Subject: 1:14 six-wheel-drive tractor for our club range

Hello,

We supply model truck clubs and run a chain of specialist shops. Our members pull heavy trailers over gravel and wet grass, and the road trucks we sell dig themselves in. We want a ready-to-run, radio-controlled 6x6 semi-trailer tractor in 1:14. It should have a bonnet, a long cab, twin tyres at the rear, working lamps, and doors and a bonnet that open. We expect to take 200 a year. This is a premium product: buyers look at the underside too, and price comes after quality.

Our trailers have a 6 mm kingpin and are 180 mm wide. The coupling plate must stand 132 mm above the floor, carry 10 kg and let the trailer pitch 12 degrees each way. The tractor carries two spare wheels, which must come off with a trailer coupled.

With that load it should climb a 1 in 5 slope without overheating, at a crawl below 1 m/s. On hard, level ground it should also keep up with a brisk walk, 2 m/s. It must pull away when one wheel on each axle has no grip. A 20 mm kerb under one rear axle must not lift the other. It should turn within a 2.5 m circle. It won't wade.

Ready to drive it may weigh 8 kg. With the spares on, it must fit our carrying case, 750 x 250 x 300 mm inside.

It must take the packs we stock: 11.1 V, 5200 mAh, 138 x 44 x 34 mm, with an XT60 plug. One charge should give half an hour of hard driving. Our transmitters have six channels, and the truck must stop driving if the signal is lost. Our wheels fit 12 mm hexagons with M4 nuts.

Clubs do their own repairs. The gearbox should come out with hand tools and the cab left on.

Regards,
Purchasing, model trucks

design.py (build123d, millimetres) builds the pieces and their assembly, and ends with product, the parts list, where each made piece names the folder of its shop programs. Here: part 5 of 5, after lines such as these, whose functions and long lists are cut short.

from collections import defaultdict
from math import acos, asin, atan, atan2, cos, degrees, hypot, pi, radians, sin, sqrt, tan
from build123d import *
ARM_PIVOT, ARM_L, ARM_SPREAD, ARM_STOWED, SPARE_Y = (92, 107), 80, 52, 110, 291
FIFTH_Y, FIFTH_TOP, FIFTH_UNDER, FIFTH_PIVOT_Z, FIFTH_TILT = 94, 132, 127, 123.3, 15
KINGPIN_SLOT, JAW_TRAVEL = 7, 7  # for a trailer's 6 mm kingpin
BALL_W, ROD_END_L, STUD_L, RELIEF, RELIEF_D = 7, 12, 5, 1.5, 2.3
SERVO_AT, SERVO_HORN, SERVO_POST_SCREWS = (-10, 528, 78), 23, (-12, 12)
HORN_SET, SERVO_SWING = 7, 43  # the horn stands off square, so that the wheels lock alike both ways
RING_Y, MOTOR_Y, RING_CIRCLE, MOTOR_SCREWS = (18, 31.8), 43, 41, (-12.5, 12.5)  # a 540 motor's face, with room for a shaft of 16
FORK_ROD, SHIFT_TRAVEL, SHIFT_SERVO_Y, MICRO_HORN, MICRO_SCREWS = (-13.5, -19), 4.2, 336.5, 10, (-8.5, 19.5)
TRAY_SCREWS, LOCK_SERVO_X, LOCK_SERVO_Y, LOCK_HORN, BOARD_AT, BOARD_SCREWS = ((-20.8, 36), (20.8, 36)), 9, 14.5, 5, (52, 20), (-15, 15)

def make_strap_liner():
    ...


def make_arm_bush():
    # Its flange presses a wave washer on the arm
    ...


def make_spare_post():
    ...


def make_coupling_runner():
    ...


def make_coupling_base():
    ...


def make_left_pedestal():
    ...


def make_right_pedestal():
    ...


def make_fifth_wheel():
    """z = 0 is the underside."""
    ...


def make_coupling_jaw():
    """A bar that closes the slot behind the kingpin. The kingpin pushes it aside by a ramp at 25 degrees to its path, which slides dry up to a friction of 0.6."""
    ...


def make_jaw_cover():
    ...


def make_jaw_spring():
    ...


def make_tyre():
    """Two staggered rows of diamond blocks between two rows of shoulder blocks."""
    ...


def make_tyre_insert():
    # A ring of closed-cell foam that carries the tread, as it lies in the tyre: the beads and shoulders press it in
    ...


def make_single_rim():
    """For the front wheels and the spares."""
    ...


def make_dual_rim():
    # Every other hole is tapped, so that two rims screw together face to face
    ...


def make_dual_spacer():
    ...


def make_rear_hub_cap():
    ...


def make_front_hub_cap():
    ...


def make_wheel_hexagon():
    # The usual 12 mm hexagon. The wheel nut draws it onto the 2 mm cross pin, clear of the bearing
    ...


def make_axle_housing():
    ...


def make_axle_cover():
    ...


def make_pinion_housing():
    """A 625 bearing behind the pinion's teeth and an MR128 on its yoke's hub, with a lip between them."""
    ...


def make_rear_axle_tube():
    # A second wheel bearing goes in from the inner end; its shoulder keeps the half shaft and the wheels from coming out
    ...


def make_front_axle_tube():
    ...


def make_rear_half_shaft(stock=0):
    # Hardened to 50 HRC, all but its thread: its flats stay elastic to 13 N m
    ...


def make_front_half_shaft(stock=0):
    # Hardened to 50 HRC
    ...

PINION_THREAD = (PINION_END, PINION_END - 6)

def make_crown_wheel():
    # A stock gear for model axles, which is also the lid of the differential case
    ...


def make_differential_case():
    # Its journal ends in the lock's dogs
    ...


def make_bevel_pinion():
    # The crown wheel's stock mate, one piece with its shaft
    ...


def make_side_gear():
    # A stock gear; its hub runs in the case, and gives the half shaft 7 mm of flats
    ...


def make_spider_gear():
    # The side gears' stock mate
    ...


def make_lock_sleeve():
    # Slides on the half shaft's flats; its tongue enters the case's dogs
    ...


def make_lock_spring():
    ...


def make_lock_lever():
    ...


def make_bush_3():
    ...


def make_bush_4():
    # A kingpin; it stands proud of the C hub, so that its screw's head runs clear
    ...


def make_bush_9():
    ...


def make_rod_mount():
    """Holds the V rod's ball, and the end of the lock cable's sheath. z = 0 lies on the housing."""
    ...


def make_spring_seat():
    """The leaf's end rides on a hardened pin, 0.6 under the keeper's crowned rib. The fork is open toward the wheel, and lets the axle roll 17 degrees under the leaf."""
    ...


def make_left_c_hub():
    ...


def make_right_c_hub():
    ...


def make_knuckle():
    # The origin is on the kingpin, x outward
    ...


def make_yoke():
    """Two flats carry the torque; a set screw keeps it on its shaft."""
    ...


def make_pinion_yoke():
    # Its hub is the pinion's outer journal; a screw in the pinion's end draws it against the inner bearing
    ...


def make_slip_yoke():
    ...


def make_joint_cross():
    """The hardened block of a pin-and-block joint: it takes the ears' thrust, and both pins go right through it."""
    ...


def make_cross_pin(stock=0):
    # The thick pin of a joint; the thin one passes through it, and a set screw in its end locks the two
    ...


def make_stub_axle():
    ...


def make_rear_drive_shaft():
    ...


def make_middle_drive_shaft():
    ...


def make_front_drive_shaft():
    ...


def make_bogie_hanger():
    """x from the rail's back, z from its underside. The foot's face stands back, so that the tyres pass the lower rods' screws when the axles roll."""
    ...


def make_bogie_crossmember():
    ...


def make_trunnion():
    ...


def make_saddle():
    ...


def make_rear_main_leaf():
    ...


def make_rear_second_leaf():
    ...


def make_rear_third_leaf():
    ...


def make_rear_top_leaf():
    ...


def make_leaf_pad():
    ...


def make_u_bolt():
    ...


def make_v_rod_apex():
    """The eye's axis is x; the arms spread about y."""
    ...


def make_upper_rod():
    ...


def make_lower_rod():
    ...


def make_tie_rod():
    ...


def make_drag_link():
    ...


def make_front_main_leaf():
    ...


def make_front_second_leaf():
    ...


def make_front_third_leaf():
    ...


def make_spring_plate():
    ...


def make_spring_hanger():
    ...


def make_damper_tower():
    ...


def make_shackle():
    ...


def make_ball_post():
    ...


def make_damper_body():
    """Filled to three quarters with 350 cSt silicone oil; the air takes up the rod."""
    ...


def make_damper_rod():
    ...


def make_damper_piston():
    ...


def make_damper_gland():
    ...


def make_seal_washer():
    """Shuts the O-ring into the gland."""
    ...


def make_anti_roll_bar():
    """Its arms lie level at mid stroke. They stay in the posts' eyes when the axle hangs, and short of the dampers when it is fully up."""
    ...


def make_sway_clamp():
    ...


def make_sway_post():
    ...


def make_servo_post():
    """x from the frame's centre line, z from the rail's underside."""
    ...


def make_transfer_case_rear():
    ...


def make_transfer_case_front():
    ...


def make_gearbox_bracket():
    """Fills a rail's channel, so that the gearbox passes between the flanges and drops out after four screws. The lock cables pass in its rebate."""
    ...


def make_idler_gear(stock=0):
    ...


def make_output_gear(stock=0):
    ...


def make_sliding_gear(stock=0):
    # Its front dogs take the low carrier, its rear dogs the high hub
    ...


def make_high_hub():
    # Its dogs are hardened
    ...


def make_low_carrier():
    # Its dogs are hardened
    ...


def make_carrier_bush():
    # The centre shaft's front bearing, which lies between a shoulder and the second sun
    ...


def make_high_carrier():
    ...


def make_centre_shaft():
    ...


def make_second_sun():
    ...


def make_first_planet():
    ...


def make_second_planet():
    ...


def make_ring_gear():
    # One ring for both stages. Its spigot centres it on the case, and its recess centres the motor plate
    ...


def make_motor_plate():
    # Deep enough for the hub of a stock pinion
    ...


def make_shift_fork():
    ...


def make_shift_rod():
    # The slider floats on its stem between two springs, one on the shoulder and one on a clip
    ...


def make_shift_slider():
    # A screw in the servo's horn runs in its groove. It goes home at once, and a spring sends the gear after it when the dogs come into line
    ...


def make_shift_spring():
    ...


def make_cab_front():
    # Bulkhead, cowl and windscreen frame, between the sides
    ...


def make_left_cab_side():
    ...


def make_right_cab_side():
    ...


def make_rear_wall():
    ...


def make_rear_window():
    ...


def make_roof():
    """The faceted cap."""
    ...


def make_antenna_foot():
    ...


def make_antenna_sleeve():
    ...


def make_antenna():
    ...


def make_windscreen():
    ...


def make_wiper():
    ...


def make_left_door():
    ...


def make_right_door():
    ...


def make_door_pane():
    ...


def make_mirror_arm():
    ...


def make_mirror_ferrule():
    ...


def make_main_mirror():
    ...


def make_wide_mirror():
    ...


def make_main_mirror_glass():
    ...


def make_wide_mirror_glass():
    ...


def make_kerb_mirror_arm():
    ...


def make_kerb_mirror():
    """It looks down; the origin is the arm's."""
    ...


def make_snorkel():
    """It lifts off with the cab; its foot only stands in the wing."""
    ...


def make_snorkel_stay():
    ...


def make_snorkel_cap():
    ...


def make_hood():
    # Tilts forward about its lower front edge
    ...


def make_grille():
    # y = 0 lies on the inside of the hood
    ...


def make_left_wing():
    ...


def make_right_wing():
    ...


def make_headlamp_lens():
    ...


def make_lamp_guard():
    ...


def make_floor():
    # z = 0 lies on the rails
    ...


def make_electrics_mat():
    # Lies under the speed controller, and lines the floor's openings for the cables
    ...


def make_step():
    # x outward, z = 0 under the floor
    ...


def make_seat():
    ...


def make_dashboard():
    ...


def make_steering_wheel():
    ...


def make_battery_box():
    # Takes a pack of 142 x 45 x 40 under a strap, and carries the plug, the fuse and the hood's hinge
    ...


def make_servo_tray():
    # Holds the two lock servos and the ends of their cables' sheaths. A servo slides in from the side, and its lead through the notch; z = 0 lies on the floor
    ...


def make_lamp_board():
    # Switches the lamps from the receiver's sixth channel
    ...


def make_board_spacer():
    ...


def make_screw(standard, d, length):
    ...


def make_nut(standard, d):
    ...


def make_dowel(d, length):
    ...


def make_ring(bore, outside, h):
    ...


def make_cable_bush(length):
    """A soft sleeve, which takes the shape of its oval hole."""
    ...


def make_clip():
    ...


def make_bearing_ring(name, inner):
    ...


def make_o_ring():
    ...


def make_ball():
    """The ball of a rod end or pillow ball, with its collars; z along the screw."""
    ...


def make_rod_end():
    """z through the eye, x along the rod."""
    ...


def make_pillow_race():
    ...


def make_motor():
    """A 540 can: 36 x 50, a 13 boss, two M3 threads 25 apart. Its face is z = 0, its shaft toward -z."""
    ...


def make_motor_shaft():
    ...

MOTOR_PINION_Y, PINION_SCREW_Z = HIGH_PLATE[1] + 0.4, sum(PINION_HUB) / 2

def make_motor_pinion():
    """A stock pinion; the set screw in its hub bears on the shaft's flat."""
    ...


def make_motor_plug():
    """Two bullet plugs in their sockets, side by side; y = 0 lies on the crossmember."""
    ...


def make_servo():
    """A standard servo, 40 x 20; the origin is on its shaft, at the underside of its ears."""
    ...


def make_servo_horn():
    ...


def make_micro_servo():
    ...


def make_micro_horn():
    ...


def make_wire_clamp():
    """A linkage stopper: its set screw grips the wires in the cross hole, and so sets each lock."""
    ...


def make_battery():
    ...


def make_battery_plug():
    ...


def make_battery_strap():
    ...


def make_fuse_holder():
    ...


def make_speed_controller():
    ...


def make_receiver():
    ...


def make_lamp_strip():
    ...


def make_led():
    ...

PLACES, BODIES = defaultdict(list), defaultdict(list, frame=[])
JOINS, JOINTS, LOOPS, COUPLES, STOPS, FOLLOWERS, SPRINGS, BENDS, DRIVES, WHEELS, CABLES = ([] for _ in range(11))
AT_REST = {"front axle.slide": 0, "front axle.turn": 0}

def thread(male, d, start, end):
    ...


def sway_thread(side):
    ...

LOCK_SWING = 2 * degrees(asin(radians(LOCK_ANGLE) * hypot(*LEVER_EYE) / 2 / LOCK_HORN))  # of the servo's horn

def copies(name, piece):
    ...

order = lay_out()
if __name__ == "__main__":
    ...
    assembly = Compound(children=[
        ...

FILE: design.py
        *copies("Arm bush", make_arm_bush()),  # Arm bush
        *copies("Spare post", make_spare_post()),  # Spare post
        *copies("Coupling runner", make_coupling_runner()),  # Coupling runner
        *copies("Coupling base", make_coupling_base()),  # Coupling base
        *copies("Left pedestal", make_left_pedestal()),  # Left pedestal
        *copies("Right pedestal", make_right_pedestal()),  # Right pedestal
        *copies("Fifth wheel", make_fifth_wheel()),  # Fifth wheel
        *copies("Coupling jaw", make_coupling_jaw()),  # Coupling jaw
        *copies("Jaw cover", make_jaw_cover()),  # Jaw cover
        *copies("Jaw spring", make_jaw_spring()),  # Jaw spring
        *copies("Tyre", make_tyre()),  # Tyre
        *copies("Tyre insert", make_tyre_insert()),  # Tyre insert
        *copies("Single rim", make_single_rim()),  # Single rim
        *copies("Dual rim", make_dual_rim()),  # Dual rim
        *copies("Dual spacer", make_dual_spacer()),  # Dual spacer
        *copies("Rear hub cap", make_rear_hub_cap()),  # Rear hub cap
        *copies("Front hub cap", make_front_hub_cap()),  # Front hub cap
        *copies("Wheel hexagon", make_wheel_hexagon()),  # Wheel hexagon
        *copies("Axle housing", make_axle_housing()),  # Axle housing
        *copies("Axle cover", make_axle_cover()),  # Axle cover
        *copies("Pinion housing", make_pinion_housing()),  # Pinion housing
        *copies("Rear axle tube", make_rear_axle_tube()),  # Rear axle tube
        *copies("Front axle tube", make_front_axle_tube()),  # Front axle tube
        *copies("Rear half shaft", make_rear_half_shaft()),  # Rear half shaft
        *copies("Front half shaft", make_front_half_shaft()),  # Front half shaft
        *copies("Crown wheel", make_crown_wheel()),  # Crown wheel
        *copies("Differential case", make_differential_case()),  # Differential case
        *copies("Bevel pinion", make_bevel_pinion()),  # Bevel pinion
        *copies("Side gear", make_side_gear()),  # Side gear
        *copies("Spider gear", make_spider_gear()),  # Spider gear
        *copies("Lock sleeve", make_lock_sleeve()),  # Lock sleeve
        *copies("Lock spring", make_lock_spring()),  # Lock spring
        *copies("Lock lever", make_lock_lever()),  # Lock lever
        *copies("Bush 3", make_bush_3()),  # Bush 3
        *copies("Bush 4", make_bush_4()),  # Bush 4
        *copies("Bush 9", make_bush_9()),  # Bush 9
        *copies("Rod mount", make_rod_mount()),  # Rod mount
        *copies("Spring seat", make_spring_seat()),  # Spring seat
        *copies("Left C hub", make_left_c_hub()),  # Left C hub
        *copies("Right C hub", make_right_c_hub()),  # Right C hub
        *copies("Knuckle", make_knuckle()),  # Knuckle
        *copies("Yoke", make_yoke()),  # Yoke
        *copies("Pinion yoke", make_pinion_yoke()),  # Pinion yoke
        *copies("Slip yoke", make_slip_yoke()),  # Slip yoke
        *copies("Joint cross", make_joint_cross()),  # Joint cross
        *copies("Cross pin", make_cross_pin()),  # Cross pin
        *copies("Stub axle", make_stub_axle()),  # Stub axle
        *copies("Rear drive shaft", make_rear_drive_shaft()),  # Rear drive shaft
        *copies("Middle drive shaft", make_middle_drive_shaft()),  # Middle drive shaft
        *copies("Front drive shaft", make_front_drive_shaft()),  # Front drive shaft
        *copies("Bogie hanger", make_bogie_hanger()),  # Bogie hanger
        *copies("Bogie crossmember", make_bogie_crossmember()),  # Bogie crossmember
        *copies("Trunnion", make_trunnion()),  # Trunnion
        *copies("Saddle", make_saddle()),  # Saddle
        *copies("Rear main leaf", make_rear_main_leaf()),  # Rear main leaf
        *copies("Rear second leaf", make_rear_second_leaf()),  # Rear second leaf
        *copies("Rear third leaf", make_rear_third_leaf()),  # Rear third leaf
        *copies("Rear top leaf", make_rear_top_leaf()),  # Rear top leaf
        *copies("Leaf pad", make_leaf_pad()),  # Leaf pad
        *copies("U bolt", make_u_bolt()),  # U bolt
        *copies("V rod apex", make_v_rod_apex()),  # V rod apex
        *copies("Upper rod", make_upper_rod()),  # Upper rod
        *copies("Lower rod", make_lower_rod()),  # Lower rod
        *copies("Tie rod", make_tie_rod()),  # Tie rod
        *copies("Drag link", make_drag_link()),  # Drag link
        *copies("Front main leaf", make_front_main_leaf()),  # Front main leaf
        *copies("Front second leaf", make_front_second_leaf()),  # Front second leaf
        *copies("Front third leaf", make_front_third_leaf()),  # Front third leaf
        *copies("Spring plate", make_spring_plate()),  # Spring plate
        *copies("Spring hanger", make_spring_hanger()),  # Spring hanger
        *copies("Damper tower", make_damper_tower()),  # Damper tower
        *copies("Shackle", make_shackle()),  # Shackle
        *copies("Ball post", make_ball_post()),  # Ball post
        *copies("Damper body", make_damper_body()),  # Damper body
        *copies("Damper rod", make_damper_rod()),  # Damper rod
        *copies("Damper piston", make_damper_piston()),  # Damper piston
        *copies("Damper gland", make_damper_gland()),  # Damper gland
        *copies("Seal washer", make_seal_washer()),  # Seal washer
        *copies("Anti-roll bar", make_anti_roll_bar()),  # Anti-roll bar
        *copies("Sway clamp", make_sway_clamp()),  # Sway clamp
        *copies("Sway post", make_sway_post()),  # Sway post
        *copies("Servo post", make_servo_post()),  # Servo post
        *copies("Transfer case rear", make_transfer_case_rear()),  # Transfer case rear
        *copies("Transfer case front", make_transfer_case_front()),  # Transfer case front
        *copies("Gearbox bracket", make_gearbox_bracket()),  # Gearbox bracket
        *copies("Idler gear", make_idler_gear()),  # Idler gear
        *copies("Output gear", make_output_gear()),  # Output gear
        *copies("Sliding gear", make_sliding_gear()),  # Sliding gear
        *copies("High hub", make_high_hub()),  # High hub
        *copies("Low carrier", make_low_carrier()),  # Low carrier
        *copies("Carrier bush", make_carrier_bush()),  # Carrier bush
        *copies("High carrier", make_high_carrier()),  # High carrier
        *copies("Centre shaft", make_centre_shaft()),  # Centre shaft
        *copies("Second sun", make_second_sun()),  # Second sun
        *copies("First planet", make_first_planet()),  # First planet
        *copies("Second planet", make_second_planet()),  # Second planet
        *copies("Ring gear", make_ring_gear()),  # Ring gear
        *copies("Motor plate", make_motor_plate()),  # Motor plate
        *copies("Shift fork", make_shift_fork()),  # Shift fork
        *copies("Shift rod", make_shift_rod()),  # Shift rod
        *copies("Shift slider", make_shift_slider()),  # Shift slider
        *copies("Shift spring", make_shift_spring()),  # Shift spring
        *copies("Cab front", make_cab_front()),  # Cab front
        *copies("Left cab side", make_left_cab_side()),  # Left cab side
        *copies("Right cab side", make_right_cab_side()),  # Right cab side
        *copies("Rear wall", make_rear_wall()),  # Rear wall
        *copies("Rear window", make_rear_window()),  # Rear window
        *copies("Roof", make_roof()),  # Roof
        *copies("Antenna foot", make_antenna_foot()),  # Antenna foot
        *copies("Antenna", make_antenna()),  # Antenna
        *copies("Antenna sleeve", make_antenna_sleeve()),  # Antenna sleeve
        *copies("Windscreen", make_windscreen()),  # Windscreen
        *copies("Wiper", make_wiper()),  # Wiper
        *copies("Left door", make_left_door()),  # Left door
        *copies("Right door", make_right_door()),  # Right door
        *copies("Door pane", make_door_pane()),  # Door pane
        *copies("Mirror arm", make_mirror_arm()),  # Mirror arm
        *copies("Mirror ferrule", make_mirror_ferrule()),  # Mirror ferrule
        *copies("Main mirror", make_main_mirror()),  # Main mirror
        *copies("Wide mirror", make_wide_mirror()),  # Wide mirror
        *copies("Main mirror glass", make_main_mirror_glass()),  # Main mirror glass
        *copies("Wide mirror glass", make_wide_mirror_glass()),  # Wide mirror glass
        *copies("Kerb mirror arm", make_kerb_mirror_arm()),  # Kerb mirror arm
        *copies("Kerb mirror", make_kerb_mirror()),  # Kerb mirror
        *copies("Snorkel", make_snorkel()),  # Snorkel
        *copies("Snorkel stay", make_snorkel_stay()),  # Snorkel stay
        *copies("Snorkel cap", make_snorkel_cap()),  # Snorkel cap
        *copies("Hood", make_hood()),  # Hood
        *copies("Grille", make_grille()),  # Grille
        *copies("Left wing", make_left_wing()),  # Left wing
        *copies("Right wing", make_right_wing()),  # Right wing
        *copies("Headlamp lens", make_headlamp_lens()),  # Headlamp lens
        *copies("Lamp guard", make_lamp_guard()),  # Lamp guard
        *copies("Floor", make_floor()),  # Floor
        *copies("Electrics mat", make_electrics_mat()),  # Electrics mat
        *copies("Step", make_step()),  # Step
        *copies("Seat", make_seat()),  # Seat
        *copies("Dashboard", make_dashboard()),  # Dashboard
        *copies("Steering wheel", make_steering_wheel()),  # Steering wheel
        *copies("Battery box", make_battery_box()),  # Battery box
        *copies("Servo tray", make_servo_tray()),  # Servo tray
        *copies("Lamp board", make_lamp_board()),  # Lamp board
        *copies("Board spacer", make_board_spacer()),  # Board spacer
        *copies("Battery", make_battery()),  # Battery
        *copies("Battery plug", make_battery_plug()),  # Battery plug
        *copies("Battery strap", make_battery_strap()),  # Battery strap
        *copies("Bearing 6700 inner", make_bearing_ring("6700", True)),  # Bearing 6700 inner
        *copies("Bearing 6700 outer", make_bearing_ring("6700", False)),  # Bearing 6700 outer
        *copies("Bearing MR105 inner", make_bearing_ring("MR105", True)),  # Bearing MR105 inner
        *copies("Bearing MR105 outer", make_bearing_ring("MR105", False)),  # Bearing MR105 outer
        *copies("Bearing MR106 inner", make_bearing_ring("MR106", True)),  # Bearing MR106 inner
        *copies("Bearing MR106 outer", make_bearing_ring("MR106", False)),  # Bearing MR106 outer
        *copies("Bearing MR128 inner", make_bearing_ring("MR128", True)),  # Bearing MR128 inner
        *copies("Bearing MR128 outer", make_bearing_ring("MR128", False)),  # Bearing MR128 outer
        *copies("Bearing 625 inner", make_bearing_ring("625", True)),  # Bearing 625 inner
        *copies("Bearing 625 outer", make_bearing_ring("625", False)),  # Bearing 625 outer
        *copies("Brass tapping screw 2.2x6.5", make_screw("TAPPING", 2.2, 6.5)),  # Brass tapping screw 2.2x6.5
        *copies("Bright screw M2x4", make_screw("ISO4762", 2, 4)),  # Bright screw M2x4
        *copies("Bright screw M2x6", make_screw("ISO4762", 2, 6)),  # Bright screw M2x6
        *copies("Button screw M2.5x12", make_screw("ISO7380", 2.5, 12)),  # Button screw M2.5x12
        *copies("Button screw M2.5x16", make_screw("ISO7380", 2.5, 16)),  # Button screw M2.5x16
        *copies("Button screw M2.5x4", make_screw("ISO7380", 2.5, 4)),  # Button screw M2.5x4
        *copies("Button screw M2.5x5", make_screw("ISO7380", 2.5, 5)),  # Button screw M2.5x5
        *copies("Button screw M2.5x6", make_screw("ISO7380", 2.5, 6)),  # Button screw M2.5x6
        *copies("Button screw M2.5x8", make_screw("ISO7380", 2.5, 8)),  # Button screw M2.5x8
        *copies("Button screw M3x10", make_screw("ISO7380", 3, 10)),  # Button screw M3x10
        *copies("Button screw M3x12", make_screw("ISO7380", 3, 12)),  # Button screw M3x12
        *copies("Button screw M3x14", make_screw("ISO7380", 3, 14)),  # Button screw M3x14
        *copies("Button screw M3x16", make_screw("ISO7380", 3, 16)),  # Button screw M3x16
        *copies("Button screw M3x18", make_screw("ISO7380", 3, 18)),  # Button screw M3x18
        *copies("Button screw M3x4", make_screw("ISO7380", 3, 4)),  # Button screw M3x4
        *copies("Button screw M3x5", make_screw("ISO7380", 3, 5)),  # Button screw M3x5
        *copies("Button screw M3x6", make_screw("ISO7380", 3, 6)),  # Button screw M3x6
        *copies("Button screw M3x8", make_screw("ISO7380", 3, 8)),  # Button screw M3x8
        *copies("Button screw M4x25", make_screw("ISO7380", 4, 25)),  # Button screw M4x25
        *copies("Cable bush", make_cable_bush(12)),  # Cable bush
        *copies("Dowel 1.5x14", make_dowel(1.5, 14)),  # Dowel 1.5x14
        *copies("Dowel 2.5x10", make_dowel(2.5, 10)),  # Dowel 2.5x10
        *copies("Dowel 2.5x16", make_dowel(2.5, 16)),  # Dowel 2.5x16
        *copies("Dowel 2.5x20", make_dowel(2.5, 20)),  # Dowel 2.5x20
        *copies("Dowel 2x10", make_dowel(2, 10)),  # Dowel 2x10

        *copies("Dowel 2x8", make_dowel(2, 8)),  # Dowel 2x8
        *copies("Dowel 3x10", make_dowel(3, 10)),  # Dowel 3x10
        *copies("Dowel 3x8", make_dowel(3, 8)),  # Dowel 3x8
        *copies("E-clip 1.9", make_clip()),  # E-clip 1.9
        *copies("Fuse holder", make_fuse_holder()),  # Fuse holder
        *copies("Headlamp", make_led()),  # Headlamp
        *copies("Lamp bush", make_cable_bush(2.5)),  # Lamp bush
        *copies("Lamp strip", make_lamp_strip()),  # Lamp strip
        *copies("Lock nut M3", make_nut("ISO10511", 3)),  # Lock nut M3
        *copies("Lock nut M4", make_nut("ISO10511", 4)),  # Lock nut M4
        *copies("Magnet", make_ring(0, 3, 2)),  # Magnet
        *copies("Micro servo", make_micro_servo()),  # Micro servo
        *copies("Micro servo horn", make_micro_horn()),  # Micro servo horn
        *copies("Motor", make_motor()),  # Motor
        *copies("Motor pinion", make_motor_pinion()),  # Motor pinion
        *copies("Motor plug", make_motor_plug()),  # Motor plug
        *copies("Motor shaft", make_motor_shaft()),  # Motor shaft
        *copies("Nut M2", make_nut("ISO4032", 2)),  # Nut M2
        *copies("O-ring", make_o_ring()),  # O-ring
        *copies("Pan screw M2x10", make_screw("ISO7045", 2, 10)),  # Pan screw M2x10
        *copies("Pan screw M2x4", make_screw("ISO7045", 2, 4)),  # Pan screw M2x4
        *copies("Pan screw M2x5", make_screw("ISO7045", 2, 5)),  # Pan screw M2x5
        *copies("Pan screw M2x6", make_screw("ISO7045", 2, 6)),  # Pan screw M2x6
        *copies("Pan screw M2x8", make_screw("ISO7045", 2, 8)),  # Pan screw M2x8
        *copies("Set screw M2x3", make_screw("ISO4026", 2, 3)),  # Set screw M2x3
        *copies("Pillow ball", make_ball()),  # Pillow ball
        *copies("Pillow ball race", make_pillow_race()),  # Pillow ball race
        *copies("Receiver", make_receiver()),  # Receiver
        *copies("Rod end", make_rod_end()),  # Rod end
        *copies("Rod end ball", make_ball()),  # Rod end ball
        *copies("Set screw M3x3", make_screw("ISO4026", 3, 3)),  # Set screw M3x3
        *copies("Socket screw M1.6x6", make_screw("ISO4762", 1.6, 6)),  # Socket screw M1.6x6
        *copies("Socket screw M2.5x12", make_screw("ISO4762", 2.5, 12)),  # Socket screw M2.5x12
        *copies("Socket screw M2.5x20", make_screw("ISO4762", 2.5, 20)),  # Socket screw M2.5x20
        *copies("Socket screw M2.5x8", make_screw("ISO4762", 2.5, 8)),  # Socket screw M2.5x8
        *copies("Socket screw M2x14", make_screw("ISO4762", 2, 14)),  # Socket screw M2x14
        *copies("Socket screw M2x25", make_screw("ISO4762", 2, 25)),  # Socket screw M2x25
        *copies("Socket screw M2x3", make_screw("ISO4762", 2, 3)),  # Socket screw M2x3
        *copies("Socket screw M2x4", make_screw("ISO4762", 2, 4)),  # Socket screw M2x4
        *copies("Socket screw M2x5", make_screw("ISO4762", 2, 5)),  # Socket screw M2x5
        *copies("Socket screw M2x6", make_screw("ISO4762", 2, 6)),  # Socket screw M2x6
        *copies("Socket screw M2x8", make_screw("ISO4762", 2, 8)),  # Socket screw M2x8
        *copies("Socket screw M3x12", make_screw("ISO4762", 3, 12)),  # Socket screw M3x12
        *copies("Socket screw M3x8", make_screw("ISO4762", 3, 8)),  # Socket screw M3x8
        *copies("Speed controller", make_speed_controller()),  # Speed controller
        *copies("Steering servo", make_servo()),  # Steering servo
        *copies("Steering servo horn", make_servo_horn()),  # Steering servo horn
        *copies("Tapping screw 2.2x6.5", make_screw("TAPPING", 2.2, 6.5)),  # Tapping screw 2.2x6.5
        *copies("Strap liner", make_strap_liner()),  # Strap liner
        *copies("Wave washer M3", make_ring(3.2, 7, 0.5)),  # Wave washer M3
        *copies("Wave washer M5", make_ring(5.3, 10, 0.5)),  # Wave washer M5
        *copies("Wire clamp", make_wire_clamp()),  # Wire clamp
    ])

    product = {
        "name": "JDM-157 radio-controlled 6x6 off-road tractor, 1:14",
        "yearly": 200,
        "pieces": {
            "Left rail": {"folder": "left_rail", "material": "mild steel S235", "finish": "blackened steel"},
            "Right rail": {"folder": "right_rail", "material": "mild steel S235", "finish": "blackened steel"},
            "Crossmember": {"folder": "crossmember", "material": "aluminium 6061-T6", "finish": "black anodised aluminium"},
            "Rear member": {"folder": "rear_member", "material": "aluminium 6061-T6", "finish": "black anodised aluminium"},
            "Tow jaw": {"folder": "tow_jaw", "material": "aluminium 6061-T6", "finish": "black anodised aluminium"},
            "Frame brace": {"folder": "frame_brace", "material": "aluminium 6061-T6", "finish": "black anodised aluminium"},
            "Bumper": {"folder": "bumper", "material": "aluminium 6061-T6", "finish": "black anodised aluminium"},
            "Flap bracket": {"folder": "flap_bracket", "material": "aluminium 6061-T6", "finish": "black anodised aluminium"},
            "Flap rod": {"folder": "flap_rod", "material": "alloy steel 42CrMo4", "finish": "blackened steel"},
            "Left flap": {"folder": "left_flap", "material": "steel DC01", "finish": "#38373d paint"},
            "Right flap": {"folder": "right_flap", "material": "steel DC01", "finish": "#38373d paint"},
            "Left splash plate": {"folder": "left_splash_plate", "material": "steel DC01", "finish": "black paint"},
            "Right splash plate": {"folder": "right_splash_plate", "material": "steel DC01", "finish": "black paint"},
            "Tail lamp": {"folder": "tail_lamp", "material": "PA12", "finish": "#38373d paint"},
            "Amber lens": {"folder": "tail_lens", "material": "acrylic", "finish": "#b9bd3c plastic"},
            "Red lens": {"folder": "tail_lens", "material": "acrylic", "finish": "#a81c2c plastic"},
            "Clear lens": {"folder": "tail_lens", "material": "acrylic", "finish": "#c8ccd4 plastic"},
            "Left tank": {"folder": "left_tank", "material": "aluminium 6063-T6", "finish": "polished aluminium"},
            "Right tank": {"folder": "right_tank", "material": "aluminium 6063-T6", "finish": "polished aluminium"},
            "Tank end": {"folder": "tank_end", "material": "aluminium 6061-T6", "finish": "polished aluminium"},
            "Filler cap": {"folder": "filler_cap", "material": "aluminium 6061-T6", "finish": "black anodised aluminium"},
            "Tank post": {"folder": "tank_post", "material": "aluminium 6061-T6", "finish": "black anodised aluminium"},
            "Tank strap": {"folder": "tank_strap", "material": "stainless steel 304", "finish": "dark grey steel"},
            "Deck bar": {"folder": "deck_bar", "material": "aluminium 6063-T6", "finish": "black anodised aluminium"},
            "Deck": {"folder": "deck", "material": "aluminium 6061-T6", "finish": "black anodised aluminium"},
            "Ladder": {"folder": "ladder", "material": "mild steel S235", "finish": "black paint"},
            "Exhaust shield": {"folder": "exhaust_shield", "material": "stainless steel 304", "finish": "stainless steel"},
            "Silencer": {"folder": "silencer", "material": "aluminium 6061-T6", "finish": "aluminium"},
            "Side plate": {"folder": "side_plate", "material": "steel DC01", "finish": "black paint"},
            "Air tank": {"folder": "air_tank", "material": "aluminium 6061-T6", "finish": "black anodised aluminium"},
            "Rack base": {"folder": "rack_base", "material": "aluminium 5052-H32", "finish": "black anodised aluminium"},
            "Rack foot": {"folder": "rack_foot", "material": "aluminium 6063-T6", "finish": "black anodised aluminium"},
            "Rack diagonal": {"folder": "rack_diagonal", "material": "aluminium 6063-T6", "finish": "black anodised aluminium"},
            "Rack bar": {"folder": "rack_bar", "material": "aluminium 6063-T6", "finish": "black anodised aluminium"},
            "Rack plate": {"folder": "rack_plate", "material": "steel DC01", "finish": "black paint"},
            "Left arm bracket": {"folder": "left_arm_bracket", "material": "aluminium 6061-T6", "finish": "black anodised aluminium"},
            "Right arm bracket": {"folder": "right_arm_bracket", "material": "aluminium 6061-T6", "finish": "black anodised aluminium"},
            "Spare arm": {"folder": "spare_arm", "material": "aluminium 5052-H32", "finish": "black anodised aluminium"},
            "Arm bush": {"folder": "arm_bush", "material": "brass C360", "finish": "brass"},
            "Spare post": {"folder": "spare_post", "material": "aluminium 6061-T6", "finish": "black anodised aluminium"},
            "Coupling runner": {"folder": "coupling_runner", "material": "steel DC01", "finish": "#38373d paint"},
            "Coupling base": {"folder": "coupling_base", "material": "steel DC01", "finish": "#38373d paint"},
            "Left pedestal": {"folder": "left_pedestal", "material": "aluminium 6061-T6", "finish": "black anodised aluminium"},
            "Right pedestal": {"folder": "right_pedestal", "material": "aluminium 6061-T6", "finish": "black anodised aluminium"},
            "Fifth wheel": {"folder": "fifth_wheel", "material": "aluminium 6061-T6", "finish": "#38373d paint"},
            "Coupling jaw": {"folder": "coupling_jaw", "material": "stainless spring steel 301", "finish": "dark grey steel"},
            "Jaw cover": {"folder": "jaw_cover", "material": "steel DC01", "finish": "black paint"},
            "Jaw spring": {"folder": "jaw_spring", "material": "spring steel", "finish": "steel"},
            "Tyre": {"folder": "tyre", "material": "rubber NR", "finish": "#1d1d20 rubber"},
            "Single rim": {"folder": "single_rim", "material": "aluminium 6061-T6", "finish": "aluminium"},
            "Dual rim": {"folder": "dual_rim", "material": "aluminium 6061-T6", "finish": "aluminium"},
            "Dual spacer": {"folder": "dual_spacer", "material": "aluminium 6061-T6", "finish": "black anodised aluminium"},
            "Rear hub cap": {"folder": "rear_hub_cap", "material": "aluminium 6061-T6", "finish": "black anodised aluminium"},
            "Front hub cap": {"folder": "front_hub_cap", "material": "aluminium 6061-T6", "finish": "black anodised aluminium"},
            "Wheel hexagon": {"folder": "wheel_hexagon", "material": "aluminium 6061-T6", "finish": "black anodised aluminium"},
            "Axle housing": {"folder": "axle_housing", "material": "aluminium 6061-T6", "finish": "#3b3d42 paint"},
            "Axle cover": {"folder": "axle_cover", "material": "aluminium 6061-T6", "finish": "#3b3d42 paint"},
            "Pinion housing": {"folder": "pinion_housing", "material": "aluminium 6061-T6", "finish": "#3b3d42 paint"},
            "Rear axle tube": {"folder": "rear_axle_tube", "material": "aluminium 6061-T6", "finish": "black anodised aluminium"},
            "Front axle tube": {"folder": "front_axle_tube", "material": "aluminium 6061-T6", "finish": "black anodised aluminium"},
            "Rear half shaft": {"folder": "rear_half_shaft", "material": "alloy steel 42CrMo4", "finish": "blackened steel"},
            "Front half shaft": {"folder": "front_half_shaft", "material": "alloy steel 42CrMo4", "finish": "blackened steel"},
            "Crown wheel": {"bought": "crown wheel for model axles, 32 teeth, module 1, cut and case-hardened, journal 8", "material": "case-hardening steel 16MnCr5", "finish": "dark grey steel"},
            "Differential case": {"folder": "differential_case", "material": "alloy steel 42CrMo4", "finish": "blackened steel"},
            "Bevel pinion": {"bought": "bevel pinion for model axles, 12 teeth, module 1, cut and case-hardened, shaft 5", "material": "case-hardening steel 16MnCr5", "finish": "dark grey steel",
                             "threads": [thread(False, 3, *((0, 0, z) for z in PINION_THREAD))]},
            "Side gear": {"bought": "differential side gear for models, 14 teeth, module 0.8, case-hardened, bore 5 with flats", "material": "case-hardening steel 16MnCr5", "finish": "dark grey steel"},
            "Spider gear": {"bought": "differential spider gear for models, 10 teeth, module 0.8, case-hardened, bore 2.5", "material": "case-hardening steel 16MnCr5", "finish": "dark grey steel"},
            "Lock sleeve": {"folder": "lock_sleeve", "material": "alloy steel 42CrMo4", "finish": "blackened steel"},
            "Lock spring": {"folder": "lock_spring", "material": "spring steel", "finish": "steel"},
            "Lock lever": {"folder": "lock_lever", "material": "mild steel S235", "finish": "black paint"},
            "Bush 3": {"folder": "bush_3", "material": "brass C360", "finish": "brass"},
            "Bush 4": {"folder": "bush_4", "material": "brass C360", "finish": "brass"},
            "Bush 9": {"folder": "bush_9", "material": "brass C360", "finish": "brass"},
            "Rod mount": {"folder": "rod_mount", "material": "aluminium 6061-T6", "finish": "black anodised aluminium"},
            "Spring seat": {"folder": "spring_seat", "material": "aluminium 6061-T6", "finish": "black anodised aluminium"},
            "Left C hub": {"folder": "left_c_hub", "material": "aluminium 6061-T6", "finish": "black anodised aluminium", "threads": [sway_thread(-1)]},
            "Right C hub": {"folder": "right_c_hub", "material": "aluminium 6061-T6", "finish": "black anodised aluminium", "threads": [sway_thread(1)]},
            "Knuckle": {"folder": "knuckle", "material": "aluminium 6061-T6", "finish": "black anodised aluminium"},
            "Yoke": {"folder": "yoke", "material": "alloy steel 42CrMo4", "finish": "blackened steel"},
            "Pinion yoke": {"folder": "pinion_yoke", "material": "alloy steel 42CrMo4", "finish": "blackened steel"},
            "Slip yoke": {"folder": "slip_yoke", "material": "alloy steel 42CrMo4", "finish": "blackened steel"},
            "Joint cross": {"folder": "joint_cross", "material": "alloy steel 42CrMo4", "finish": "blackened steel"},
            "Cross pin": {"folder": "cross_pin", "material": "alloy steel 42CrMo4", "finish": "steel"},
            "Stub axle": {"folder": "stub_axle", "material": "alloy steel 42CrMo4", "finish": "blackened steel"},
            "Rear drive shaft": {"folder": "rear_drive_shaft", "material": "alloy steel 42CrMo4", "finish": "blackened steel"},
            "Middle drive shaft": {"folder": "middle_drive_shaft", "material": "alloy steel 42CrMo4", "finish": "blackened steel"},
            "Front drive shaft": {"folder": "front_drive_shaft", "material": "alloy steel 42CrMo4", "finish": "blackened steel"},
            "Bogie hanger": {"folder": "bogie_hanger", "material": "aluminium 6061-T6", "finish": "black anodised aluminium"},
            "Bogie crossmember": {"folder": "bogie_crossmember", "material": "aluminium 6061-T6", "finish": "black anodised aluminium"},
            "Trunnion": {"folder": "trunnion", "material": "brass C360", "finish": "brass"},
            "Saddle": {"folder": "saddle", "material": "aluminium 6061-T6", "finish": "black anodised aluminium"},
            "Rear main leaf": {"folder": "rear_main_leaf", "material": "spring steel", "finish": "dark grey steel"},
            "Rear second leaf": {"folder": "rear_second_leaf", "material": "spring steel", "finish": "dark grey steel"},
            "Rear third leaf": {"folder": "rear_third_leaf", "material": "spring steel", "finish": "dark grey steel"},
            "Rear top leaf": {"folder": "rear_top_leaf", "material": "spring steel", "finish": "dark grey steel"},
            "Leaf pad": {"folder": "leaf_pad", "material": "aluminium 6061-T6", "finish": "black anodised aluminium"},
            "U bolt": {"folder": "u_bolt", "material": "mild steel S235", "finish": "blackened steel"},
            "V rod apex": {"folder": "v_rod_apex", "material": "aluminium 6061-T6", "finish": "dark grey paint"},
            "Upper rod": {"folder": "upper_rod", "material": "stainless steel 303", "finish": "stainless steel"},
            "Lower rod": {"folder": "lower_rod", "material": "stainless steel 303", "finish": "stainless steel"},
            "Tie rod": {"folder": "tie_rod", "material": "stainless steel 303", "finish": "stainless steel"},
            "Drag link": {"folder": "drag_link", "material": "stainless steel 303", "finish": "stainless steel"},
            "Front main leaf": {"folder": "front_main_leaf", "material": "spring steel", "finish": "dark grey steel", "flexible": True},
            "Front second leaf": {"folder": "front_second_leaf", "material": "spring steel", "finish": "dark grey steel", "flexible": True},
            "Front third leaf": {"folder": "front_third_leaf", "material": "spring steel", "finish": "dark grey steel", "flexible": True},
            "Spring plate": {"folder": "spring_plate", "material": "steel DC01", "finish": "black paint"},
            "Spring hanger": {"folder": "spring_hanger", "material": "mild steel S235", "finish": "black paint"},
            "Damper tower": {"folder": "damper_tower", "material": "mild steel S235", "finish": "black paint"},
            "Shackle": {"folder": "shackle", "material": "mild steel S235", "finish": "black paint"},
            "Ball post": {"folder": "ball_post", "material": "aluminium 6061-T6", "finish": "black anodised aluminium"},
            "Damper body": {"folder": "damper_body", "material": "aluminium 6061-T6", "finish": "aluminium"},
            "Damper rod": {"folder": "damper_rod", "material": "stainless steel 303", "finish": "stainless steel"},
            "Damper piston": {"folder": "damper_piston", "material": "brass C360", "finish": "brass"},
            "Damper gland": {"folder": "damper_gland", "material": "brass C360", "finish": "brass"},
            "Seal washer": {"folder": "seal_washer", "material": "brass C360", "finish": "brass"},
            "Anti-roll bar": {"folder": "anti_roll_bar", "material": "spring steel", "finish": "blackened steel", "flexible": True},
            "Sway clamp": {"folder": "sway_clamp", "material": "aluminium 6061-T6", "finish": "black anodised aluminium"},
            "Sway post": {"folder": "sway_post", "material": "stainless steel 303", "finish": "stainless steel", "threads": [thread(True, 3, (0, 0, -RELIEF), (0, 0, -STUD_L))]},
            "Servo post": {"folder": "servo_post", "material": "aluminium 6061-T6", "finish": "black anodised aluminium"},
            "Transfer case rear": {"folder": "transfer_case_rear", "material": "aluminium 6061-T6", "finish": "#8d9496 paint"},
            "Transfer case front": {"folder": "transfer_case_front", "material": "aluminium 6061-T6", "finish": "#8d9496 paint"},
            "Gearbox bracket": {"folder": "gearbox_bracket", "material": "aluminium 6061-T6", "finish": "#8d9496 paint"},
            "Idler gear": {"folder": "idler_gear", "material": "case-hardening steel 16MnCr5", "finish": "blackened steel"},
            "Output gear": {"folder": "output_gear", "material": "case-hardening steel 16MnCr5", "finish": "blackened steel"},
            "Sliding gear": {"folder": "sliding_gear", "material": "case-hardening steel 16MnCr5", "finish": "blackened steel"},
            "High hub": {"folder": "high_hub", "material": "alloy steel 42CrMo4", "finish": "blackened steel"},
            "Low carrier": {"folder": "low_carrier", "material": "alloy steel 42CrMo4", "finish": "blackened steel"},
            "Carrier bush": {"folder": "carrier_bush", "material": "phosphor bronze", "finish": "bronze"},
            "High carrier": {"folder": "high_carrier", "material": "free-cutting steel 11SMnPb30", "finish": "blackened steel"},
            "Centre shaft": {"folder": "centre_shaft", "material": "steel C45", "finish": "blackened steel"},
            "Second sun": {"folder": "second_sun", "material": "steel C45", "finish": "blackened steel"},
            "First planet": {"folder": "first_planet", "material": "brass C360", "finish": "brass"},
            "Second planet": {"folder": "second_planet", "material": "brass C360", "finish": "brass"},
            "Ring gear": {"folder": "ring_gear", "material": "steel C45", "finish": "blackened steel"},
            "Motor plate": {"folder": "motor_plate", "material": "aluminium 6061-T6", "finish": "#8d9496 paint"},
            "Shift fork": {"folder": "shift_fork", "material": "brass C360", "finish": "brass"},
            "Shift rod": {"folder": "shift_rod", "material": "stainless steel 303", "finish": "stainless steel"},
            "Shift slider": {"folder": "shift_slider", "material": "brass C360", "finish": "brass"},
            "Shift spring": {"folder": "shift_spring", "material": "spring steel", "finish": "dark grey steel"},
            "Cab front": {"folder": "cab_front", "material": "PA12", "finish": "#9b9b9d paint"},
            "Left cab side": {"folder": "left_cab_side", "material": "PA12", "finish": "#9b9b9d paint"},
            "Right cab side": {"folder": "right_cab_side", "material": "PA12", "finish": "#9b9b9d paint"},
            "Rear wall": {"folder": "rear_wall", "material": "PA12", "finish": "#8c8c90 paint"},
            "Rear window": {"folder": "rear_window", "material": "acrylic", "finish": "#161b1f plastic"},
            "Roof": {"folder": "roof", "material": "PA12", "finish": "#a9a9aa paint"},
            "Antenna foot": {"folder": "antenna_foot", "material": "brass C360", "finish": "brass"},
            "Antenna": {"folder": "antenna", "material": "stainless steel 304", "finish": "stainless steel"},
            "Antenna sleeve": {"folder": "antenna_sleeve", "material": "brass C260", "finish": "brass"},
            "Windscreen": {"folder": "windscreen", "material": "acrylic", "finish": "clear"},
            "Wiper": {"folder": "wiper", "material": "stainless spring steel 301", "finish": "black paint"},
            "Left door": {"folder": "left_door", "material": "PA12", "finish": "#9b9b9d paint"},
            "Right door": {"folder": "right_door", "material": "PA12", "finish": "#9b9b9d paint"},
            "Door pane": {"folder": "door_pane", "material": "acrylic", "finish": "clear"},
            "Mirror arm": {"folder": "mirror_arm", "material": "brass C260", "finish": "brass"},
            "Mirror ferrule": {"folder": "mirror_ferrule", "material": "brass C360", "finish": "brass"},
            "Main mirror": {"folder": "main_mirror", "material": "PA12", "finish": "black paint"},
            "Wide mirror": {"folder": "wide_mirror", "material": "PA12", "finish": "black paint"},
            "Main mirror glass": {"folder": "main_mirror_glass", "material": "stainless steel 304", "finish": "chrome"},
            "Wide mirror glass": {"folder": "wide_mirror_glass", "material": "stainless steel 304", "finish": "chrome"},
            "Kerb mirror arm": {"folder": "kerb_mirror_arm", "material": "mild steel S235", "finish": "black paint"},
            "Kerb mirror": {"folder": "kerb_mirror", "material": "PA12", "finish": "black paint"},
            "Snorkel": {"folder": "snorkel", "material": "PA12", "finish": "black paint"},
            "Snorkel stay": {"folder": "snorkel_stay", "material": "stainless steel 304", "finish": "dark grey steel"},
            "Snorkel cap": {"folder": "snorkel_cap", "material": "PA12", "finish": "#34353b paint"},
            "Hood": {"folder": "hood", "material": "PA12", "finish": "#9b9b9d paint"},
            "Grille": {"folder": "grille", "material": "PA12", "finish": "dark grey paint"},
            "Left wing": {"folder": "left_wing", "material": "PA12", "finish": "#9b9b9d paint"},
            "Right wing": {"folder": "right_wing", "material": "PA12", "finish": "#9b9b9d paint"},
            "Headlamp lens": {"folder": "headlamp_lens", "material": "acrylic", "finish": "clear"},
            "Lamp guard": {"folder": "lamp_guard", "material": "PA12", "finish": "black paint"},
            "Floor": {"folder": "floor", "material": "steel DC01", "finish": "black paint"},
            "Electrics mat": {"folder": "electrics_mat", "material": "PA12", "finish": "black plastic"},
            "Step": {"folder": "step", "material": "steel DC01", "finish": "black paint"},
            "Seat": {"folder": "seat", "material": "PA12", "finish": "dark grey paint"},
            "Dashboard": {"folder": "dashboard", "material": "PA12", "finish": "dark grey paint"},
            "Steering wheel": {"folder": "steering_wheel", "material": "PA12", "finish": "black paint"},
            "Battery box": {"folder": "battery_box", "material": "PA12", "finish": "black plastic"},
            "Servo tray": {"folder": "servo_tray", "material": "PA12", "finish": "black plastic"},
            "Lamp board": {"folder": "lamp_board", "material": "FR4", "finish": "green"},
            "Board spacer": {"folder": "board_spacer", "material": "brass C360", "finish": "brass"},
            "Battery": {"bought": "lithium polymer pack 3S 11.1 V 5200 mAh 25C, XT60 plug", "finish": "blue plastic", "grams": 400},
            "Battery plug": {"bought": "XT60 plug and socket, 60 A", "finish": "yellow plastic", "grams": 6},
            "Battery strap": {"bought": "hook-and-loop strap 20 x 250", "material": "fabric", "finish": "black fabric", "grams": 3},
            "Bearing 6700 inner": {"bought": "ball bearing 6700ZZ 10x15x4", "material": "bearing steel 100Cr6", "finish": "steel", "grams": 0.8},
            "Bearing 6700 outer": {"bought": "ball bearing 6700ZZ 10x15x4", "material": "bearing steel 100Cr6", "finish": "steel", "grams": 1.5},
            "Bearing MR105 inner": {"bought": "ball bearing MR105ZZ 5x10x4", "material": "bearing steel 100Cr6", "finish": "steel", "grams": 0.5},
            "Bearing MR105 outer": {"bought": "ball bearing MR105ZZ 5x10x4", "material": "bearing steel 100Cr6", "finish": "steel", "grams": 0.9},
            "Bearing MR106 inner": {"bought": "ball bearing MR106ZZ 6x10x3", "material": "bearing steel 100Cr6", "finish": "steel", "grams": 0.3},
            "Bearing MR106 outer": {"bought": "ball bearing MR106ZZ 6x10x3", "material": "bearing steel 100Cr6", "finish": "steel", "grams": 0.5},
            "Bearing MR128 inner": {"bought": "ball bearing MR128ZZ 8x12x3.5", "material": "bearing steel 100Cr6", "finish": "steel", "grams": 0.4},
            "Bearing MR128 outer": {"bought": "ball bearing MR128ZZ 8x12x3.5", "material": "bearing steel 100Cr6", "finish": "steel", "grams": 0.8},
            "Bearing 625 inner": {"bought": "ball bearing 625ZZ 5x16x5", "material": "bearing steel 100Cr6", "finish": "steel", "grams": 1.7},
            "Bearing 625 outer": {"bought": "ball bearing 625ZZ 5x16x5", "material": "bearing steel 100Cr6", "finish": "steel", "grams": 3.2},
            "Brass tapping screw 2.2x6.5": {"bought": "TAPPING 2.2x6.5", "finish": "brass"},
            "Bright screw M2x4": {"bought": "ISO4762 M2x4", "finish": "stainless steel"},
            "Bright screw M2x6": {"bought": "ISO4762 M2x6", "finish": "stainless steel"},
            "Button screw M2.5x12": {"bought": "ISO7380 M2.5x12", "finish": "blackened steel"},
            "Button screw M2.5x16": {"bought": "ISO7380 M2.5x16", "finish": "blackened steel"},
            "Button screw M2.5x4": {"bought": "ISO7380 M2.5x4", "finish": "blackened steel"},
            "Button screw M2.5x5": {"bought": "ISO7380 M2.5x5", "finish": "blackened steel"},
            "Button screw M2.5x6": {"bought": "ISO7380 M2.5x6", "finish": "blackened steel"},
            "Button screw M2.5x8": {"bought": "ISO7380 M2.5x8", "finish": "blackened steel"},
            "Button screw M3x10": {"bought": "ISO7380 M3x10", "finish": "blackened steel"},
            "Button screw M3x12": {"bought": "ISO7380 M3x12", "finish": "blackened steel"},
            "Button screw M3x14": {"bought": "ISO7380 M3x14", "finish": "blackened steel"},
            "Button screw M3x16": {"bought": "ISO7380 M3x16", "finish": "blackened steel"},
            "Button screw M3x18": {"bought": "ISO7380 M3x18", "finish": "blackened steel"},
            "Button screw M3x4": {"bought": "ISO7380 M3x4", "finish": "blackened steel"},
            "Button screw M3x5": {"bought": "ISO7380 M3x5", "finish": "blackened steel"},
            "Button screw M3x6": {"bought": "ISO7380 M3x6", "finish": "blackened steel"},
            "Button screw M3x8": {"bought": "ISO7380 M3x8", "finish": "blackened steel"},
            "Button screw M4x25": {"bought": "ISO7380 M4x25", "finish": "blackened steel"},
            "Cable bush": {"bought": "cable bush, PVC sleeve 9 x 0.6, 12 long", "material": "PVC", "finish": "black plastic"},
            "Dowel 1.5x14": {"bought": "ISO2338 1.5x14"},
            "Dowel 2.5x10": {"bought": "hardened dowel pin DIN 6325 2.5x10", "material": "bearing steel 100Cr6", "finish": "steel"},
            "Dowel 2.5x16": {"bought": "hardened dowel pin DIN 6325 2.5x16", "material": "bearing steel 100Cr6", "finish": "steel"},
            "Dowel 2.5x20": {"bought": "hardened dowel pin DIN 6325 2.5x20", "material": "bearing steel 100Cr6", "finish": "steel"},
            "Dowel 2x10": {"bought": "hardened dowel pin DIN 6325 2x10", "material": "bearing steel 100Cr6", "finish": "steel"},
            "Dowel 2x8": {"bought": "hardened dowel pin DIN 6325 2x8", "material": "bearing steel 100Cr6", "finish": "steel"},
            "Dowel 3x10": {"bought": "hardened dowel pin DIN 6325 3x10", "material": "bearing steel 100Cr6", "finish": "steel"},
            "Dowel 3x8": {"bought": "hardened dowel pin DIN 6325 3x8", "material": "bearing steel 100Cr6", "finish": "steel"},
            "E-clip 1.9": {"bought": "DIN6799 1.9"},
            "Fuse holder": {"bought": "inline holder with mini blade fuse 15 A 32 V", "finish": "black plastic", "grams": 6},
            "Headlamp": {"bought": "LED 3"},
            "Lamp bush": {"bought": "cable bush, PVC sleeve 9 x 0.6, 2.5 long", "material": "PVC", "finish": "black plastic"},
            "Lamp strip": {"bought": "LED strip 20 x 5, one white LED in its middle, 3 V 20 mA", "finish": "white plastic", "grams": 0.4},
            "Lock nut M3": {"bought": "ISO10511 M3"},
            "Lock nut M4": {"bought": "ISO10511 M4"},
            "Magnet": {"bought": "MAGNET 3x2"},
            "Micro servo": {"bought": "micro servo 2.2 kg cm, 6 V, with horn", "finish": "black plastic", "grams": 12},
            "Micro servo horn": {"bought": "micro servo 2.2 kg cm, 6 V, with horn", "finish": "aluminium", "grams": 1.5, "threads": [thread(False, 2, (r, 0, 12), (r, 0, 9.6)) for r in (LOCK_HORN, MICRO_HORN)]},
            "Motor": {"bought": "brushed motor 540, 35 turns, 11.1 V", "finish": "zinc steel", "grams": 166, "threads": [{"male": False, "d": 3, "pitch": 0.5, "from": [x, 0, 0], "to": [x, 0, 5]} for x in MOTOR_SCREWS]},
            "Motor pinion": {"bought": "motor pinion 12 teeth, module 0.5, for a 3.175 shaft, hub with M3 thread", "material": "steel C45", "finish": "steel", "grams": 2.5,
                             "threads": [thread(False, 3, (4, 0, PINION_SCREW_Z), (1.6, 0, PINION_SCREW_Z))]},
            "Motor plug": {"bought": "two 3.5 mm bullet plugs and sockets, 40 A, sleeved", "finish": "black plastic", "grams": 4},
            "Motor shaft": {"bought": "brushed motor 540, 35 turns, 11.1 V", "finish": "steel", "grams": 4},
            "Nut M2": {"bought": "ISO4032 M2"},
            "O-ring": {"bought": "ORING 3x1"},
            "Pan screw M2x10": {"bought": "ISO7045 M2x10", "finish": "blackened steel"},
            "Pan screw M2x4": {"bought": "ISO7045 M2x4", "finish": "blackened steel"},
            "Pan screw M2x5": {"bought": "ISO7045 M2x5", "finish": "blackened steel"},
            "Pan screw M2x6": {"bought": "ISO7045 M2x6", "finish": "blackened steel"},
            "Pan screw M2x8": {"bought": "ISO7045 M2x8", "finish": "blackened steel"},
            "Set screw M2x3": {"bought": "ISO4026 M2x3", "finish": "blackened steel"},
            "Pillow ball": {"bought": "pillow ball M3 for models, race 8 x 3, ball 6.5 x 7", "material": "brass C360", "finish": "brass", "grams": 0.8},
            "Pillow ball race": {"bought": "pillow ball M3 for models, race 8 x 3, ball 6.5 x 7", "material": "steel C45", "finish": "steel", "grams": 0.5},
            "Receiver": {"bought": "radio receiver 2.4 GHz, 6 channels, 6 V", "finish": "black plastic", "grams": 8},
            "Rod end": {"bought": "ball rod end M3 for models, 12 long, ball 6.5 x 7", "material": "stainless steel 303", "finish": "dark grey steel", "grams": 1.3, "threads": [{"male": False, "d": 3, "pitch": 0.5, "from": [ROD_END_L, 0, 0], "to": [ROD_END_L - 6, 0, 0]}]},
            "Rod end ball": {"bought": "ball rod end M3 for models, 12 long, ball 6.5 x 7", "material": "stainless steel 303", "finish": "stainless steel", "grams": 0.8},
            "Set screw M3x3": {"bought": "ISO4026 M3x3", "finish": "blackened steel"},
            "Socket screw M1.6x6": {"bought": "ISO4762 M1.6x6", "finish": "blackened steel"},
            "Socket screw M2.5x12": {"bought": "ISO4762 M2.5x12", "finish": "blackened steel"},
            "Socket screw M2.5x20": {"bought": "ISO4762 M2.5x20", "finish": "blackened steel"},
            "Socket screw M2.5x8": {"bought": "ISO4762 M2.5x8", "finish": "blackened steel"},
            "Socket screw M2x14": {"bought": "ISO4762 M2x14", "finish": "blackened steel"},
            "Socket screw M2x25": {"bought": "ISO4762 M2x25", "finish": "blackened steel"},
            "Socket screw M2x3": {"bought": "ISO4762 M2x3", "finish": "blackened steel"},
            "Socket screw M2x4": {"bought": "ISO4762 M2x4", "finish": "blackened steel"},
            "Socket screw M2x5": {"bought": "ISO4762 M2x5", "finish": "blackened steel"},
            "Socket screw M2x6": {"bought": "ISO4762 M2x6", "finish": "blackened steel"},
            "Socket screw M2x8": {"bought": "ISO4762 M2x8", "finish": "blackened steel"},
            "Socket screw M3x12": {"bought": "ISO4762 M3x12", "finish": "blackened steel"},
            "Socket screw M3x8": {"bought": "ISO4762 M3x8", "finish": "blackened steel"},
            "Speed controller": {"bought": "brushed speed controller 60 A, 3S, 6 V 3 A regulator, low-voltage and overheat cut-off", "finish": "black plastic", "grams": 40},
            "Steering servo": {"bought": "standard servo 9 kg cm, 6 V, with horn", "finish": "black plastic", "grams": 50},
            "Steering servo horn": {"bought": "standard servo 9 kg cm, 6 V, with horn", "finish": "aluminium", "grams": 6, "threads": [{"male": False, "d": 3, "pitch": 0.5, "from": [SERVO_HORN, 0, 15], "to": [SERVO_HORN, 0, 11.1]}]},
            "Tapping screw 2.2x6.5": {"bought": "TAPPING 2.2x6.5", "finish": "blackened steel"},
            "Tyre insert": {"bought": "closed-cell foam tyre insert 89 x 45 x 25, firm", "material": "foam", "finish": "dark grey foam", "grams": 5},
            "Strap liner": {"bought": "self-adhesive rubber tape 7 x 0.5, cut to length", "material": "rubber EPDM", "finish": "black rubber"},
            "Wave washer M3": {"bought": "DIN137 M3"},
            "Wave washer M5": {"bought": "DIN137 M5"},
            "Wire clamp": {"bought": "screw-in linkage stopper M2, for wire to 1.5, with set screw", "material": "brass C360", "finish": "brass", "grams": 1, "threads": [thread(True, 2, (0, 0, 0), (0, 0, -2.2))]},
        },
        "bodies": dict(BODIES),
        "joins": JOINS,
        "joints": JOINTS,
        "stops": STOPS,
        "loops": LOOPS,
        "couples": COUPLES,
        "followers": FOLLOWERS,
        "springs": SPRINGS,
        "bends": BENDS,
        "drives": DRIVES,
        "rolls": {"along": [0, 1, 0], "wheels": WHEELS, "driven_by": "middle differential"},
        "tools": [{"on": "Fifth wheel-1", "at": [0, FIFTH_Y, FIFTH_TOP], "payload_kg": 10}],
        "carries": [{"on": ["Fifth wheel-1"], "newtons": 98}],
        # Rail 1: 11.1 V, 130 A at most, from the 3S pack through the XT60 plug and, in the red lead, a 15 A fuse, to the speed controller's 60 A bridge.
        #   Drive motor, 7 A at its rated torque, 17 A with the laden tyres slipping, and 28 A stalled, which opens the fuse within seconds: the bridge, by two 2.4 mm leads with 40 A plugs. It brakes through the bridge.
        #   Stop: neutral on loss of signal, the controller's low-voltage and overheat cut-offs, and the plug under the hood.
        # Rail 2: 6 V, 3 A, from the controller's regulator by its three-core lead to channel 2 of the receiver. From the receiver, by three-core leads:
        #   channel 1 steering servo (1.5 A), 3 shift servo, 4 front lock servo, 5 rear lock servo (0.4 A each); each has its own potentiometer;
        #   channel 6 lamp board, whose switch feeds two headlamps and two tail strips (20 mA each) by two-core leads.
        # Three 7 x 7 steel cords in PTFE-lined sheaths pull the differential locks open against their springs, with 1.5 N each.
        #   The rear pair asks 0.03 N m of its servo's 5 mm horn, and 0.06 at twice the liner's friction.
        "cables": CABLES,
        "order": order,
        "show": [
            {"light": True, "seconds": 1, "move": {**AT_REST, "drive": 0, "left bogie": 0, "steering": SERVO_SWING, "shift": 24, "shift slider": 0, "front lock servo": int(LOCK_SWING), "rear lock servo": int(LOCK_SWING), "jaw": JAW_TRAVEL, "fifth wheel": 12,
                                                   "left spare arm": ARM_STOWED - ARM_SPREAD, "right spare arm": ARM_STOWED - ARM_SPREAD}},
            {"seconds": 0.6, "move": {"steering": 0, "shift": 0, "shift slider": 0, "front lock servo": 0, "rear lock servo": 0, "jaw": 0, "fifth wheel": 0}},
            {"seconds": 1.2, "steady": True, "move": {"drive": -480, "front axle.slide": 7}},
            {"seconds": 1.2, "steady": True, "move": {"drive": -960, "front axle.slide": 0, "left bogie": 8}},
            {"seconds": 0.8, "move": {"steering": -SERVO_SWING, "left bogie": 0}},
            {"seconds": 1.2, "move": {"steering": 0, "left door": 60, "right door": 60, "hood": 50, "left spare arm": 0, "right spare arm": 0}},
        ],
        "spec": {"grams": 7200, "size": [None, 674, 273], "volts": 11.1},
    }
